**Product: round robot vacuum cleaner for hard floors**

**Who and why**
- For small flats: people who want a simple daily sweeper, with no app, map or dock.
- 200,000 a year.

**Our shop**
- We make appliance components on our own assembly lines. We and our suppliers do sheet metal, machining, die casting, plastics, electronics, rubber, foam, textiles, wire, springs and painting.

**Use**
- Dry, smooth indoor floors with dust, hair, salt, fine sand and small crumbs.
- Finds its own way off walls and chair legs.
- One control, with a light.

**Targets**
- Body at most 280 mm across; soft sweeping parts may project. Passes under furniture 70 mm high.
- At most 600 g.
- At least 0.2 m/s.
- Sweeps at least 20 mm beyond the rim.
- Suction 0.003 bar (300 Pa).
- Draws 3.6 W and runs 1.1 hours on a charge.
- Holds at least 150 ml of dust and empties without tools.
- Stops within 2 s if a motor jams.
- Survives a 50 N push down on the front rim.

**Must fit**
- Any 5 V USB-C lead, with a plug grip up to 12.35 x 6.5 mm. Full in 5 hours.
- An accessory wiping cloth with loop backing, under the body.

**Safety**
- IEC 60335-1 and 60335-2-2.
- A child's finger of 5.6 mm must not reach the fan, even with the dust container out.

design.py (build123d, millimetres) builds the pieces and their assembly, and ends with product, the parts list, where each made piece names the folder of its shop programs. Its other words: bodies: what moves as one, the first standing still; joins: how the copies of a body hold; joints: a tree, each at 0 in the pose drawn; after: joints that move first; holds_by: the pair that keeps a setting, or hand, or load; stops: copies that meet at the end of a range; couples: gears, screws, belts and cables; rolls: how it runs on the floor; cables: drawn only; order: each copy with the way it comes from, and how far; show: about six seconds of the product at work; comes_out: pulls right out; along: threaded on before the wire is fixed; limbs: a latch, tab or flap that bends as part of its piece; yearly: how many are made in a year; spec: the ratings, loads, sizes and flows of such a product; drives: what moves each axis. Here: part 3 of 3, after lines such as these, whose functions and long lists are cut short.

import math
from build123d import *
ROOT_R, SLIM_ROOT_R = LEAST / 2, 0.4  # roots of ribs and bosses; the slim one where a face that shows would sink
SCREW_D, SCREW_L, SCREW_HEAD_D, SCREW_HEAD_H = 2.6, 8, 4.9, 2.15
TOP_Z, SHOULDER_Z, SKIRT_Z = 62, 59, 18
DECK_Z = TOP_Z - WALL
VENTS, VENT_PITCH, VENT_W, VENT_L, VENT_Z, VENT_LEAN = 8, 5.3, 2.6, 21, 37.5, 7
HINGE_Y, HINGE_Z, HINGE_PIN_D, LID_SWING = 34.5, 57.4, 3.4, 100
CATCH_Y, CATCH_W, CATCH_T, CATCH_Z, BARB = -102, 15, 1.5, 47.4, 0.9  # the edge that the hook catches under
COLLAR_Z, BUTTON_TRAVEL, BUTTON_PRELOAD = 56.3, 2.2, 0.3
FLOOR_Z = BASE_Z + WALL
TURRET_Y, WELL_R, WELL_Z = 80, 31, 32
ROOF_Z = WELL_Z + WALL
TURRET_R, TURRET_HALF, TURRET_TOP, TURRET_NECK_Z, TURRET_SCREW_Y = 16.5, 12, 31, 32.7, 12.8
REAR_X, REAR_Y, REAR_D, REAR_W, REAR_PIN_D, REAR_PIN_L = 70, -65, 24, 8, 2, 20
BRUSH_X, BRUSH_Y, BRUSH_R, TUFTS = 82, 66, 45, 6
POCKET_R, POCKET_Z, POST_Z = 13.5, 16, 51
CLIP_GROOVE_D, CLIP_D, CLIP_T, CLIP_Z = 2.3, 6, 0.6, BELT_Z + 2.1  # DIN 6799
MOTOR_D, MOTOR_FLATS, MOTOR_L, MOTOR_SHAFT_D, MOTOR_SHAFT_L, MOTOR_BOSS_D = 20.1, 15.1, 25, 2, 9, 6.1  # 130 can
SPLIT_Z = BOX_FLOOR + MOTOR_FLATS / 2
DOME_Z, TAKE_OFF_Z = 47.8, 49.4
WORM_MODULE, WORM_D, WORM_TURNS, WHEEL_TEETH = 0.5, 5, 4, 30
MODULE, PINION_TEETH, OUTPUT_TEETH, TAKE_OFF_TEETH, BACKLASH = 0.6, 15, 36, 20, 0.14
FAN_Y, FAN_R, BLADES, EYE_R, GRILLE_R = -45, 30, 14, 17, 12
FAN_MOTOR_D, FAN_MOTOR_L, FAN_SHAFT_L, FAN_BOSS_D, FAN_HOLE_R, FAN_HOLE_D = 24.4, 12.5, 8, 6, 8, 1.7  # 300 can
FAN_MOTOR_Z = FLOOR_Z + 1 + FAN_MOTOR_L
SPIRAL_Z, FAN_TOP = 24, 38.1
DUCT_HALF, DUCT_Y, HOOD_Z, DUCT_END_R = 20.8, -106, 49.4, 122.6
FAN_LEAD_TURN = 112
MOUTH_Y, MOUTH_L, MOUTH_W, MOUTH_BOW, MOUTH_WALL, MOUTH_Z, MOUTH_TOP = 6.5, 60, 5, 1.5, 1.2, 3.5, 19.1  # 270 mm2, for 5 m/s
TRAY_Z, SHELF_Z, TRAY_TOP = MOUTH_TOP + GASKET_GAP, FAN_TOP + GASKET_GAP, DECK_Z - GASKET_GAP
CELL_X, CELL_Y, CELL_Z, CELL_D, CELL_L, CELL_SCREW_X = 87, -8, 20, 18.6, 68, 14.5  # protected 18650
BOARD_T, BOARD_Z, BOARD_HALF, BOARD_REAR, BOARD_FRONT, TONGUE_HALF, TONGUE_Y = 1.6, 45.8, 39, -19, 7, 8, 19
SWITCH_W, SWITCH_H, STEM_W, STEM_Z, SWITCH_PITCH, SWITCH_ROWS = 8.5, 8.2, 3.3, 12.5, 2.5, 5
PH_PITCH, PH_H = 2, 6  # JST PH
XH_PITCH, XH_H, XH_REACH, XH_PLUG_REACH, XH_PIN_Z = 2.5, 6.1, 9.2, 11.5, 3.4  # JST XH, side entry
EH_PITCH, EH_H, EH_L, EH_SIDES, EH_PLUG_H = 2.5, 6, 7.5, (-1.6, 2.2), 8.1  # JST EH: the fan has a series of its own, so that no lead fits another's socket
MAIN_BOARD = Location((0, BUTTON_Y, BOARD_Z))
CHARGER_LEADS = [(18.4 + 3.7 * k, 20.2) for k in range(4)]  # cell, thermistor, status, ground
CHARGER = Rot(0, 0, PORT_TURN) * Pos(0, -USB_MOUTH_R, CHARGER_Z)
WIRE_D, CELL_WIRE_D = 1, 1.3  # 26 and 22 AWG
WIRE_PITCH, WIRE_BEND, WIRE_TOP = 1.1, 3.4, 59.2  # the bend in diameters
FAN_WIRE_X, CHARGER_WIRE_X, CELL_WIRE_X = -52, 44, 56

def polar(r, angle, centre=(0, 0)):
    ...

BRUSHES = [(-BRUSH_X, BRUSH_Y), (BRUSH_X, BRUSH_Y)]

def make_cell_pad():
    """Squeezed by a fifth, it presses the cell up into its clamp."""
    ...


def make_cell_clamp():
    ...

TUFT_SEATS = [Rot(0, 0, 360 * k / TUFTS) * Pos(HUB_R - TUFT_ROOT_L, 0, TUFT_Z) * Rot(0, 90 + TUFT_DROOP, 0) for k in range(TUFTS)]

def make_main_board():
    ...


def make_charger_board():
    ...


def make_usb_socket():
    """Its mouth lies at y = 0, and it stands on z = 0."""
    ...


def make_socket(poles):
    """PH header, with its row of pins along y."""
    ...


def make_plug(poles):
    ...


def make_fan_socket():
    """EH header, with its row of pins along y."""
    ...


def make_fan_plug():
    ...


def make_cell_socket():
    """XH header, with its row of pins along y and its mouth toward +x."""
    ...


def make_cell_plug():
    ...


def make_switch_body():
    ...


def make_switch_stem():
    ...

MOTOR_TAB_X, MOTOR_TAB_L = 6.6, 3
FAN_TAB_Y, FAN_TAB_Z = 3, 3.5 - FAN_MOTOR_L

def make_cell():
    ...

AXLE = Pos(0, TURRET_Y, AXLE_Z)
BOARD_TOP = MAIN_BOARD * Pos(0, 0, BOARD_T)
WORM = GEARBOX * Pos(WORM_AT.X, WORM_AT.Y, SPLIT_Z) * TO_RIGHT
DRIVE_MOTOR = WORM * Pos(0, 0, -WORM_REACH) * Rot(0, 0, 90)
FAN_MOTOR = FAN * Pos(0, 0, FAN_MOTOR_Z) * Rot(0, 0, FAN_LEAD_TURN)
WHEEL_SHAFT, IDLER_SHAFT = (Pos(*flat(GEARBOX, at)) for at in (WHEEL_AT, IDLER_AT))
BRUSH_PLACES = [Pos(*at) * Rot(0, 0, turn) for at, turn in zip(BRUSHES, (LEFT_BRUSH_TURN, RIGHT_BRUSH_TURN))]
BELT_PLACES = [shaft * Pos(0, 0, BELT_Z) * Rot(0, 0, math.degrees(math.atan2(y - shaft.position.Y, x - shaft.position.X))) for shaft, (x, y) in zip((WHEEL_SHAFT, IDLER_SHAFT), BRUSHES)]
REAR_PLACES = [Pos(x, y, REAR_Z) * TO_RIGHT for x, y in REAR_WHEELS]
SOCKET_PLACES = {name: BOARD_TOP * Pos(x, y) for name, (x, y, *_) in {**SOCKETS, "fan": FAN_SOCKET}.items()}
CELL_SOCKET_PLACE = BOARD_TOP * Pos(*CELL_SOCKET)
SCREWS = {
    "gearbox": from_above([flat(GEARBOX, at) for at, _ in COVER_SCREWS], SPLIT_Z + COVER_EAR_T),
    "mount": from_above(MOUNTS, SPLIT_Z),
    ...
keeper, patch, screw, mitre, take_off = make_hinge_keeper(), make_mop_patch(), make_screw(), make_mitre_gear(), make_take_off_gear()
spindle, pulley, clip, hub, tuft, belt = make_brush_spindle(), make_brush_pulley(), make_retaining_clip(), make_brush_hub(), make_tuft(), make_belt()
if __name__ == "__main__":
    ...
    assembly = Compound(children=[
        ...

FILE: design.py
        *[place * belt for place in BELT_PLACES],  # Belt
        Pos(CELL_X, CELL_Y, CELL_Z) * Rot(90, 0, 0) * make_cell(),  # Battery-1
        Pos(CELL_X, CELL_Y, FLOOR_Z) * make_cell_pad(),  # Cell pad-1
        Pos(CELL_X, CELL_Y, CELL_Z) * make_cell_clamp(),  # Cell clamp-1
        MAIN_BOARD * make_main_board(),  # Main board-1
        BOARD_TOP * make_switch_body(),  # Switch-1
        BOARD_TOP * Pos(0, 0, -BUTTON_PRELOAD) * make_switch_stem(),  # Switch stem-1
        SOCKET_PLACES["drive"] * make_socket(2),  # Motor socket-1
        SOCKET_PLACES["drive"] * make_plug(2),  # Motor plug-1
        SOCKET_PLACES["fan"] * make_fan_socket(),  # Fan socket-1
        SOCKET_PLACES["fan"] * make_fan_plug(),  # Fan plug-1
        CELL_SOCKET_PLACE * make_cell_socket(),  # Cell socket-1
        CELL_SOCKET_PLACE * make_cell_plug(),  # Cell plug-1
        SOCKET_PLACES["charger"] * make_socket(4),  # Charger socket-1
        SOCKET_PLACES["charger"] * make_plug(4),  # Charger plug-1
        CHARGER * make_charger_board(),  # Charger board-1
        CHARGER * Pos(0, 0, BOARD_T) * make_usb_socket(),  # USB socket-1
        *[place * screw for places in SCREWS.values() for place in places],  # Screw
    ])


# The product

def made(name, material, finish, **more):
    return name, {"folder": name.lower().replace(" ", "_").replace("-", "_"), "material": material, "finish": finish, **more}


def bought(name, what, material, finish, grams, **more):
    return name, {"bought": what, "material": material, "finish": finish, "grams": grams, **more}


def screws(name):
    first = sum(len(SCREWS[key]) for key in list(SCREWS)[:list(SCREWS).index(name)])
    return [f"Screw-{first + k + 1}" for k in range(len(SCREWS[name]))]


def tufts(side):
    return [f"Bristle tuft-{(side - 1) * TUFTS + k + 1}" for k in range(TUFTS)]


def spot(place, point=(0, 0, 0)):
    return [round(v, 3) for v in (place * Pos(*point)).position]


def heading(place, direction=(0, 0, 1)):
    return [round(v, 6) for v in (place * Pos(*direction)).position - place.position]


def hinge(name, moves, at, axis, on="body", **more):
    return {"name": name, "type": "hinge", "on": on, "moves": moves, "at": list(at), "axis": list(axis), **more}


def put(copies, way=None, travel=70, **more):
    return {"put": [copies] if isinstance(copies, str) else copies, **({"from": list(way), "travel": travel} if way else {}), **more}


def group(name, *steps):
    return {"group": name, "steps": list(steps)}


def brush_steps(side):
    seats = [BRUSH_PLACES[side - 1] * seat for seat in TUFT_SEATS]
    return group(f"brush {side}", put(f"Brush hub-{side}"), *[put(copy, heading(seat), 10) for copy, seat in zip(tufts(side), seats)])


def wire(colour, corners, d=WIRE_D):
    """One insulated wire, bent round at each corner of its way."""
    corners = [Vector(corner) for corner in corners]
    ways = [(b - a).normalized() for a, b in zip(corners, corners[1:])]
    stops = [(corners[0], ways[0])]
    for corner, before, after in zip(corners[1:], ways, ways[1:]):
        reach = WIRE_BEND * d * math.tan(math.radians(before.get_angle(after) / 2))
        stops += [(corner - before * reach, before), (corner + after * reach, after)]
    stops.append((corners[-1], ways[-1]))
    return {"d": d, "finish": f"{colour} rubber", "through": [["body", [round(v, 2) for v in at], [round(v, 3) for v in way]] for at, way in stops]}


def side_by_side(colours, corners, d=WIRE_D):
    """The wires of one lead; each corner is the lead's middle, and the step from wire to wire."""
    return [wire(colour, [Vector(*at) + Vector(*step) * (k - (len(colours) - 1) / 2) for at, step in corners], d) for k, colour in enumerate(colours)]


def lead(socket, colours, *corners, pitch=PH_PITCH, top=PH_H + 1.6):
    """A lead that rises from an upright plug on the main board."""
    x, y, z = spot(SOCKET_PLACES[socket], (0.55, 0, top))
    return side_by_side(colours, [((x, y, z), (0, pitch, 0)), ((x, y, WIRE_TOP), (0, pitch, 0)), *corners])


def corner_on(place, at, step):
    return spot(place, at), heading(place, step)


def drop(socket, x, z, step):
    """Out from over a plug, and down to height z."""
    return [((x, SOCKET_PLACES[socket].position.Y, height), step) for height in (WIRE_TOP, z)]


def drive_lead():
    tab, span = MOTOR_L + MOTOR_TAB_L - 0.5, (-2 * MOTOR_TAB_X, 0, 0)
    x, y, z = spot(DRIVE_MOTOR, (0, 0, -tab))
    ends = [((x, y, height), heading(DRIVE_MOTOR, span)) for height in (z + 7.5, z + 1)]
    return lead("drive", ("red", "black"), *drop("drive", FAN_WIRE_X + 6, z + 7.5, (8, PH_PITCH, 0)), *ends)


def fan_lead():
    """Under the tray, over the floor's rib and the clamp bar, through the notch in the spiral and down under the impeller."""
    p, low, high, notch = WIRE_PITCH, FLOOR_Z + WIRE_PITCH / 2, SPIRAL_Z - 0.9, FAN_R + 11.2
    y = polar(notch, FAN_LEAD_TURN, (0, FAN_Y))[1]
    inside = [((notch, 0, high - FAN_MOTOR_Z), (-0.7 * p, p, 0)), ((FAN_R + 3, 0, high - FAN_MOTOR_Z), (0, p, 0)),
              ((FAN_MOTOR_D, 0, FAN_TAB_Z), (0, 2 * FAN_TAB_Y + 1.8, 0)), ((FAN_MOTOR_D / 2 + 2, 0, FAN_TAB_Z), (0, 2 * FAN_TAB_Y + 1.4, 0))]
    return lead("fan", ("red", "black"), *drop("fan", FAN_WIRE_X, low, (-p, p, 0)), ((FAN_WIRE_X, y, low), (-p, -p, 0)), ((FAN_WIRE_X + 5.5, y, low), (0, -p, 0)),
                ((FAN_WIRE_X + 17, y, high), (0, -p, 0)), *[corner_on(FAN_MOTOR, at, step) for at, step in inside], pitch=EH_PITCH, top=EH_PLUG_H)


def cell_lead():
    p, end, z = CELL_WIRE_D + 0.1, CELL_Y + CELL_L / 2, CELL_Z + 2
    x, y, plug_z = spot(CELL_SOCKET_PLACE, (XH_PLUG_REACH, 0, XH_PIN_Z))
    corners = [((x, y, plug_z), (0, XH_PITCH, 0)), ((CELL_WIRE_X, y, plug_z), (0.6 * p, p, 0)), ((CELL_WIRE_X, y, z), (0.6 * p, p, 0)),
               ((CELL_X, end + 14, z), (1.5 * p, p, 0)), ((CELL_X, end, z), (3, 0, 0))]
    return side_by_side(("red", "yellow", "black"), corners, CELL_WIRE_D)


def charger_lead():
    """Along the floor under the tray, and up to the charger board's solder holes."""
    p, low = WIRE_PITCH, FLOOR_Z + WIRE_PITCH / 2
    first, second, _, last = (Vector(*spot(CHARGER, (*at, 0))) for at in CHARGER_LEADS)
    (x, y, z), step = (first + last) / 2, tuple(first - second)
    return lead("charger", ("black", "white", "yellow", "red"), *drop("charger", CHARGER_WIRE_X, low, (-p, p, 0)), ((CHARGER_WIRE_X, REAR_Y - 10, low), (-p, 0, 0)), ((x, y, low), step), ((x, y, z), step))


UP, DOWN, RIGHT, LEFT, FORWARD = (0, 0, 1), (0, 0, -1), (1, 0, 0), (-1, 0, 0), (0, 1, 0)
WHITE, BLACK, GEAR_WHITE = "#f4f4f2 plastic", "#1c1c1e plastic", "#ecebe4 plastic"
ACETAL, SHAFT_STEEL = "acetal (POM)", "cold-heading steel C10C"
DRIVE_MOTOR_NAME = "small brushed DC motor 130, 3.7 V, 13000 rpm, knurled shaft"
FAN_MOTOR_NAME = "small brushed DC motor 300, 3.7 V 2 W, 11000 rpm, knurled shaft"
SWITCH_NAME = "PCB momentary push switch 8.5 x 8.5, spring return 2 N"
WHEEL_RATIO = WHEEL_TEETH * OUTPUT_TEETH / PINION_TEETH
MOTOR_RPM, FAN_RPM = 10500, 9000
HOOK_BEND, TRAY_LIFT = 6, 50

product = {
    "name": "Round robot vacuum cleaner",
    "yearly": 200000,
    "pieces": dict([
        made("Base", "ABS", BLACK),
        made("Top shell", "ABS", WHITE),
        made("Bumper", "ABS", WHITE),
        made("Bumper window", "PC", "#45423f plastic"),
        made("Trim ring", "ABS", "#6c6e6e plastic"),
        made("Lid", "ABS", WHITE),
        made("Lid gasket", "foam", "black foam"),
        made("Hinge keeper", "ABS", WHITE),
        made("Button", "ABS", WHITE),
        made("Light pipe", "PC", "#74c0ee plastic"),
        made("Dust tray", "PP", "#d9dde0 plastic"),
        made("Filter", "felt", "#b9bcbc felt"),
        made("Filter ring", "PP", BLACK, flexible=True),
        made("Suction mouth", "ABS", "#b9bccb plastic"),
        made("Mouth gasket", "foam", "black foam"),
        made("Scraper", "TPE", "#c9c9c2 rubber"),
        made("Clamp bar", "ABS", BLACK),
        made("Mop patch", "fabric", "#d5d8e0 fabric"),
        made("Fan motor clamp", "ABS", BLACK),
        made("Impeller", "PP", "#d6d6d2 plastic"),
        made("Fan cover", "ABS", BLACK),
        made("Fan gasket", "foam", "black foam"),
        made("Gearbox housing", ACETAL, BLACK),
        made("Gearbox cover", ACETAL, BLACK),
        made("Worm", ACETAL, GEAR_WHITE),
        made("Worm wheel", ACETAL, GEAR_WHITE),
        made("Output gear", ACETAL, GEAR_WHITE),
        made("Take-off gear", ACETAL, GEAR_WHITE),
        made("Mitre gear", ACETAL, GEAR_WHITE),
        made("Worm wheel shaft", SHAFT_STEEL, "nickel"),
        made("Idler shaft", SHAFT_STEEL, "nickel"),
        made("Turret shaft", SHAFT_STEEL, "nickel"),
        made("Drive axle", SHAFT_STEEL, "nickel"),
        made("Turret", "ABS", BLACK),
        made("Turret cap", "ABS", BLACK),
        made("Drive wheel", "PP", BLACK),
        made("Drive tyre", "rubber NR", "black rubber"),
        made("Rear wheel", "PP", BLACK),
        made("Rear tyre", "rubber NR", "black rubber"),
        made("Brush spindle", ACETAL, BLACK),
        made("Brush pulley", ACETAL, BLACK),
        made("Brush hub", "PP", BLACK),
        made("Cell pad", "rubber NR", "black rubber"),
        made("Cell clamp", "ABS", BLACK),
        made("Main board", "FR4", "green"),
        made("Charger board", "FR4", "green"),
        bought("Drive motor", DRIVE_MOTOR_NAME, "steel", "zinc steel", 16.6),
        bought("Drive motor shaft", DRIVE_MOTOR_NAME, "steel", "steel", 0.3),
        bought("Fan motor", FAN_MOTOR_NAME, "steel", "zinc steel", 21),
        bought("Fan motor shaft", FAN_MOTOR_NAME, "steel", "steel", 0.3),
        bought("Drive capacitor", "ceramic disc capacitor 100 nF 50 V, long leads", "ceramic", "#d9772e plastic", 0.2),

        bought("Fan capacitor", "ceramic disc capacitor 100 nF 50 V", "ceramic", "#d9772e plastic", 0.2),
        bought("Battery", "lithium-ion battery 18650, 3.7 V 1.5 Ah, with protection board, thermistor and leads", "steel", "#1f6fd0 plastic", 44),
        bought("Belt", "round drive belt 1.5 mm, endless, 195 long", "polyurethane", "#dcdcd8 rubber", 0.4, flexible=True),
        bought("Bristle tuft", "nylon bristle tuft 2.5 x 39", "PA6", "#4a4846 plastic", 0.12, flexible=True),
        bought("Switch", SWITCH_NAME, "pa66", "black plastic", 1),
        bought("Switch stem", SWITCH_NAME, "pom", "white plastic", 0.1),
        bought("Motor socket", "JST PH header B2B-PH-K, 2 A", "pa66", GEAR_WHITE, 0.1),
        bought("Motor plug", "JST PH plug PHR-2, 2 A", "pa66", GEAR_WHITE, 0.1),
        bought("Fan socket", "JST EH header B2B-EH-A, 3 A", "pa66", GEAR_WHITE, 0.2),
        bought("Fan plug", "JST EH plug EHR-2, 3 A", "pa66", GEAR_WHITE, 0.1),
        bought("Cell socket", "JST XH header S3B-XH-A, 3 A", "pa66", GEAR_WHITE, 0.4),
        bought("Cell plug", "JST XH plug XHP-3, 3 A", "pa66", GEAR_WHITE, 0.3),
        bought("Charger socket", "JST PH header B4B-PH-K, 2 A", "pa66", GEAR_WHITE, 0.2),
        bought("Charger plug", "JST PH plug PHR-4, 2 A", "pa66", GEAR_WHITE, 0.2),
        bought("USB socket", "USB-C receptacle, 6 pins, 5 V 3 A", "stainless steel", "steel", 0.5),
        ("Rear pin", {"bought": f"ISO2338 {REAR_PIN_D}x{REAR_PIN_L}"}),
        ("Retaining clip", {"bought": f"DIN6799 {CLIP_GROOVE_D}"}),
        ("Screw", {"bought": f"TAPPING {SCREW_D}x{SCREW_L}"}),
    ]),
    "bodies": {
        "body": ["Base-1"],
        "drive rotor": ["Drive motor shaft-1", "Worm-1"],
        "worm wheel": ["Worm wheel-1", "Worm wheel shaft-1", "Take-off gear-1"],
        "idler": ["Idler shaft-1", "Take-off gear-2"],
        "turret shaft": ["Turret shaft-1", "Output gear-1", "Mitre gear-1"],
        "turret": ["Turret-1", "Turret cap-1", *screws("turret")],
        "axle": ["Drive axle-1", "Mitre gear-2", "Drive wheel-1", "Drive wheel-2", "Drive tyre-1", "Drive tyre-2"],
        "left rear wheel": ["Rear wheel-1", "Rear tyre-1"],
        "right rear wheel": ["Rear wheel-2", "Rear tyre-2"],
        "left brush": ["Brush spindle-1", "Brush pulley-1", "Retaining clip-1", "Brush hub-1", *tufts(1)],
        "right brush": ["Brush spindle-2", "Brush pulley-2", "Retaining clip-2", "Brush hub-2", *tufts(2)],
        "impeller": ["Fan motor shaft-1", "Impeller-1"],
        "lid": ["Lid-1", "Lid gasket-1"],
        "button": ["Button-1", "Light pipe-1", "Switch stem-1"],
        "tray": ["Dust tray-1", "Filter-1", "Filter ring-1"],
    },
    "joins": [
        ["Trim ring-1", "Top shell-1", "glue"], ["Bumper window-1", "Bumper-1", "glue"], ["Lid gasket-1", "Lid-1", "glue"], ["Light pipe-1", "Button-1", "glue"],
        ["Button-1", "Switch stem-1", "rests"],  # captive under the deck's guide
        ["Filter ring-1", "Dust tray-1", "clamp"], ["Cell pad-1", "Base-1", "glue"], ["Battery-1", "Cell pad-1", "glue"],  # the pad is adhesive on both sides
        ["Suction mouth-1", "Base-1", "glue"], ["Mouth gasket-1", "Suction mouth-1", "glue"], ["Fan gasket-1", "Fan cover-1", "glue"],
        ["Impeller-1", "Fan motor shaft-1", "press"], ["Worm-1", "Drive motor shaft-1", "press"],
        ["Worm wheel-1", "Worm wheel shaft-1", "press"], ["Take-off gear-1", "Worm wheel shaft-1", "press"], ["Take-off gear-2", "Idler shaft-1", "press"],
        ["Output gear-1", "Turret shaft-1", "press"], ["Mitre gear-1", "Turret shaft-1", "press"], ["Mitre gear-2", "Drive axle-1", "press"],
        ["Drive capacitor-1", "Drive motor-1", "solder"], ["Fan capacitor-1", "Fan motor-1", "solder"],
        ["Switch-1", "Main board-1", "solder"], ["USB socket-1", "Charger board-1", "solder"],
        *[join for socket in ("Motor socket-1", "Fan socket-1", "Cell socket-1", "Charger socket-1")
          for join in ([socket, "Main board-1", "solder"], [socket.replace("socket", "plug"), socket, "press"])],
        *[join for k in (1, 2) for join in (
            [f"Drive wheel-{k}", "Drive axle-1", "press"], [f"Drive tyre-{k}", f"Drive wheel-{k}", "press"], [f"Rear tyre-{k}", f"Rear wheel-{k}", "press"],
            [f"Rear pin-{k}", "Base-1", "snap"], [f"Mop patch-{k}", "Base-1", "glue"],
            [f"Retaining clip-{k}", f"Brush spindle-{k}", "snap"], [f"Brush hub-{k}", f"Brush spindle-{k}", "snap"],
            *[[copy, f"Brush hub-{k}", "press"] for copy in tufts(k)])],
    ],
    "joints": [
        hinge("drive rotor", "drive rotor", spot(WORM), heading(WORM)),
        hinge("worm wheel", "worm wheel", spot(WHEEL_SHAFT, (0, 0, SPLIT_Z)), UP),
        hinge("idler", "idler", spot(IDLER_SHAFT, (0, 0, DOME_Z)), UP),
        hinge("turret shaft", "turret shaft", (0, TURRET_Y, ROOF_Z), UP),
        hinge("swivel", "turret", (0, TURRET_Y, TURRET_TOP), UP, on="turret shaft"),
        hinge("drive wheels", "axle", spot(AXLE), LEFT, on="turret"),
        hinge("left rear wheel", "left rear wheel", spot(REAR_PLACES[0]), LEFT),
        hinge("right rear wheel", "right rear wheel", spot(REAR_PLACES[1]), LEFT),
        hinge("left brush", "left brush", (*BRUSHES[0], POCKET_Z), UP),
        hinge("right brush", "right brush", (*BRUSHES[1], POCKET_Z), UP),
        hinge("fan", "impeller", spot(FAN_MOTOR), UP),
        hinge("lid", "lid", (0, HINGE_Y, HINGE_Z), LEFT, range=[0, LID_SWING], after={"lid hook": HOOK_BEND}, holds_by=["Lid-1", "Top shell-1"]),
        {"name": "button", "type": "slide", "on": "body", "moves": "button", "at": spot(BOARD_TOP, (0, 0, STEM_Z)), "axis": list(DOWN), "range": [0, BUTTON_TRAVEL], "holds_by": "hand"},
        # The shut lid keeps the tray down on its gaskets and four stops, and a hand lifts it out.
        {"name": "tray", "type": "slide", "on": "body", "moves": "tray", "at": [0, FAN_Y, SHELF_Z], "axis": list(UP), "range": [0, TRAY_LIFT], "comes_out": True, "holds_by": "hand", "after": {"lid hook": HOOK_BEND, "lid": LID_SWING}},
    ],
    "limbs": [{"name": "lid hook", "of": "Lid-1", "box": [[-CATCH_W / 2 - 1, CATCH_Y - 1.5, CATCH_Z - 5], [CATCH_W / 2 + 1, CATCH_Y + 2.5, DECK_Z - ROOT_R]],
               "at": [0, CATCH_Y + 0.3 + CATCH_T / 2, DECK_Z - ROOT_R], "axis": list(RIGHT), "range": [0, HOOK_BEND]}],
    "stops": [{"joint": "lid", "at": LID_SWING, "between": ["Lid-1", "Top shell-1"]}, {"joint": "button", "at": 0, "between": ["Button-1", "Top shell-1"]}],
    "couples": [
        # The turret hangs on its shaft, and the mitre pair is a differential: while the wheels roll, the shaft turns in the turret;
        # when they are blocked, it carries the turret round until they find a free way.
        {"follows": "swivel", "drive": "drive wheels", "ratio": -1, "between": ["Mitre gear-1", "Mitre gear-2"]},
        {"follows": "worm wheel", "drive": "turret shaft", "ratio": -OUTPUT_TEETH / PINION_TEETH, "between": ["Worm wheel-1", "Output gear-1"]},
        {"follows": "drive rotor", "drive": "worm wheel", "ratio": WHEEL_TEETH, "between": ["Worm-1", "Worm wheel-1"]},
        {"follows": "idler", "drive": "worm wheel", "ratio": -1, "between": ["Take-off gear-2", "Take-off gear-1"]},
        {"follows": "left brush", "drive": "worm wheel", "between": ["Brush pulley-1", "Take-off gear-1"], "belt": "Belt-1"},
        {"follows": "right brush", "drive": "idler", "between": ["Brush pulley-2", "Take-off gear-2"], "belt": "Belt-2"},
    ],
    "drives": [
        # One motor for wheels, swivel and brushes: the ratings are its whole output at this shaft, of which belts and brushes take about half in use
        {"joint": "turret shaft", "by": ["Drive motor-1", "Drive motor shaft-1"], "rated": 0.018, "peak": 0.09, "speed": round(6 * MOTOR_RPM / WHEEL_RATIO)},
        {"joint": "fan", "by": ["Fan motor-1", "Fan motor shaft-1"], "rated": 0.001, "peak": 0.005, "speed": 6 * FAN_RPM},
    ],
    "rolls": {"along": list(FORWARD), "wheels": [["drive wheels", "Drive tyre-1", "Drive tyre-2"], ["left rear wheel", "Rear tyre-1"], ["right rear wheel", "Rear tyre-2"]], "driven_by": "drive wheels"},
    # Rails: VBUS 5 V 0.4 A, from the USB socket to the TP4056 on the charger board, which has 5.1 kohm from each CC pin to ground.
    #        VBAT 3.7 V, 1 A running and 3 A for a moment at the start, from the protected cell through a 3 A plug and a polyfuse that holds 1.25 A.
    # Drive motor (0.45 A, stalled 1.6 to 1.9 A) and fan motor (0.55 A, stalled 1.55 A): two wires each from J3 (PH) and J4 (EH), each switched at the low side by an AO3400A of its own (5.7 A). The fan's is pulsed, down to 0.52 A.
    # The ATtiny204 reads their current on a shunt and stops both after 1 s over 1.6 A; the drive also has a polyfuse of its own, which trips at 1.2 A.
    # A press of the button starts or stops them. A cell down to 3.4 V or a plugged-in charger stops them too, and only a new press starts them again.
    # Cell: plus, thermistor and minus to J1. Charger: ground, status, thermistor and VBAT to J2. All leads lie in the base, and none crosses a joint.
    "cables": [*drive_lead(), *fan_lead(), *cell_lead(), *charger_lead()],
    "order": [
        put("Base-1"),
        group("motor", put(["Drive motor-1", "Drive motor shaft-1"]), put("Worm-1", heading(WORM), 20), put("Drive capacitor-1", heading(WORM, DOWN), 10)),
        group("output", put("Turret shaft-1"), put("Output gear-1", UP, 20)),
        group("worm wheel", put("Worm wheel shaft-1"), put("Worm wheel-1", DOWN, 20)),
        group("gearbox cover", put("Gearbox cover-1"), put("Idler shaft-1", DOWN, 20), put("Take-off gear-2", UP, 15)),
        group("gearbox", put("Gearbox housing-1"), put("@output", UP, 40), put("@worm wheel", UP, 30), put("@motor", UP, 30), put("@gearbox cover", UP, 30),
              put(screws("gearbox"), UP, 20), put("Take-off gear-1", UP, 15)),
        put("@gearbox", UP), put(screws("mount"), UP, 30),
        put("Turret-1", DOWN, 35), put("Mitre gear-1", DOWN, 35),
        *[group(f"drive wheel {k}", put(f"Drive wheel-{k}"), put(f"Drive tyre-{k}", way, 15)) for k, way in ((1, LEFT), (2, RIGHT))],
        group("axle", put("Drive axle-1"), put("Mitre gear-2", RIGHT, 25), put("@drive wheel 1", LEFT, 15), put("@drive wheel 2", RIGHT, 15)),
        put("@axle", DOWN, 35), put("Turret cap-1", DOWN, 25), put(screws("turret"), DOWN, 25),
        *[group(f"rear wheel {k}", put(f"Rear wheel-{k}"), put(f"Rear tyre-{k}", RIGHT, 15), put(f"Rear pin-{k}", RIGHT, 20)) for k in (1, 2)],
        put("@rear wheel 1", DOWN, 25), put("@rear wheel 2", DOWN, 25),
        put(["Brush spindle-1", "Brush spindle-2"], DOWN, 55), put(["Brush pulley-1", "Brush pulley-2"], UP, 15),
        *[put(f"Retaining clip-{k}", heading(place, LEFT), 10) for k, place in enumerate(BRUSH_PLACES, 1)],
        put(["Belt-1", "Belt-2"], in_place="wound"),  # endless, and stretched over their pulleys by 6 %
        put("Scraper-1", UP), put("Clamp bar-1", UP), put(screws("bar"), UP, 45), put("Suction mouth-1", UP), put("Mouth gasket-1", UP),
        group("fan motor", put(["Fan motor-1", "Fan motor shaft-1"]), put("Fan capacitor-1", UP, 15)),
        put("@fan motor", UP), put("Fan motor clamp-1", UP), put(screws("motor"), UP, 45), put("Impeller-1", UP), put("Fan cover-1", UP), put(screws("fan"), UP, 45), put("Fan gasket-1", UP),
        put("Cell pad-1", UP), put("Battery-1", UP), put("Cell clamp-1", UP), put(screws("cell"), UP, 45),
        group("main board", put("Main board-1"), put(["Switch-1", "Switch stem-1"], UP, 10), put(["Motor socket-1", "Fan socket-1", "Cell socket-1", "Charger socket-1"], UP, 10)),
        put("@main board", UP, 25), put(screws("board"), UP, 25),
        group("charger", put("Charger board-1"), put("USB socket-1", UP, 10)), put("@charger", UP, 25), put(screws("charger"), UP, 25),
        put(["Motor plug-1", "Fan plug-1", "Charger plug-1"], UP, 15), put("Cell plug-1", RIGHT, 12),
        group("button", put("Button-1"), put("Light pipe-1", DOWN, 15)), put("@button", UP, 15),
        group("tray", put("Dust tray-1"), put("Filter-1", UP, 20), put("Filter ring-1", UP, 20)),
        put("@tray", UP),  # it may as well go in last, through the open lid
        group("bumper", put("Bumper-1"), put("Bumper window-1", FORWARD, 20)),
        group("lid", put("Lid-1"), put("Lid gasket-1", DOWN, 25)),
        group("top", put("Top shell-1"), put("@bumper", FORWARD, 130), put(screws("bumper"), DOWN, 45), put("Trim ring-1", UP, 10),
              put("@lid", turn={"at": [0, HINGE_Y, HINGE_Z], "axis": list(LEFT), "angle": 90}, path=[[0, -11, 0], [0, 0, 30]]),
              put(["Hinge keeper-1", "Hinge keeper-2"], DOWN, 45), put(screws("keeper"), DOWN, 45)),
        put("@top", UP), put(screws("case"), DOWN, 55),
        put(["Mop patch-1", "Mop patch-2"], DOWN, 10),
        brush_steps(1), brush_steps(2), put("@brush 1", DOWN, 15), put("@brush 2", DOWN, 15),
    ],
    "show": [
        {"move": {"button": BUTTON_TRAVEL}, "seconds": 0.2},
        {"move": {"button": 0}, "seconds": 0.2},
        {"light": True, "seconds": 0.3},
        {"move": {"turret shaft": 1440, "drive wheels": 1440, "fan": 7200}, "seconds": 2, "steady": True},
        {"move": {"turret shaft": 1800, "fan": 10800}, "seconds": 1, "steady": True},
        {"move": {"button": BUTTON_TRAVEL}, "seconds": 0.2},
        {"move": {"button": 0, "lid hook": HOOK_BEND}, "seconds": 0.3},
        {"move": {"lid": LID_SWING}, "seconds": 1},
        {"move": {"tray": TRAY_LIFT}, "seconds": 1},
    ],
    "spec": {"size": [None, None, TOP_Z], "grams": 450, "volts": 3.7, "watts": 3.6, "run_hours": 1.1,
             "flows": [{"of": "air", "bar": 0.003, "in": [0, MOUTH_Y + MOUTH_W / 2, MOUTH_Z + 1], "out": [0, 4 - DUCT_END_R, VENT_Z], "bore": 7}]},
}
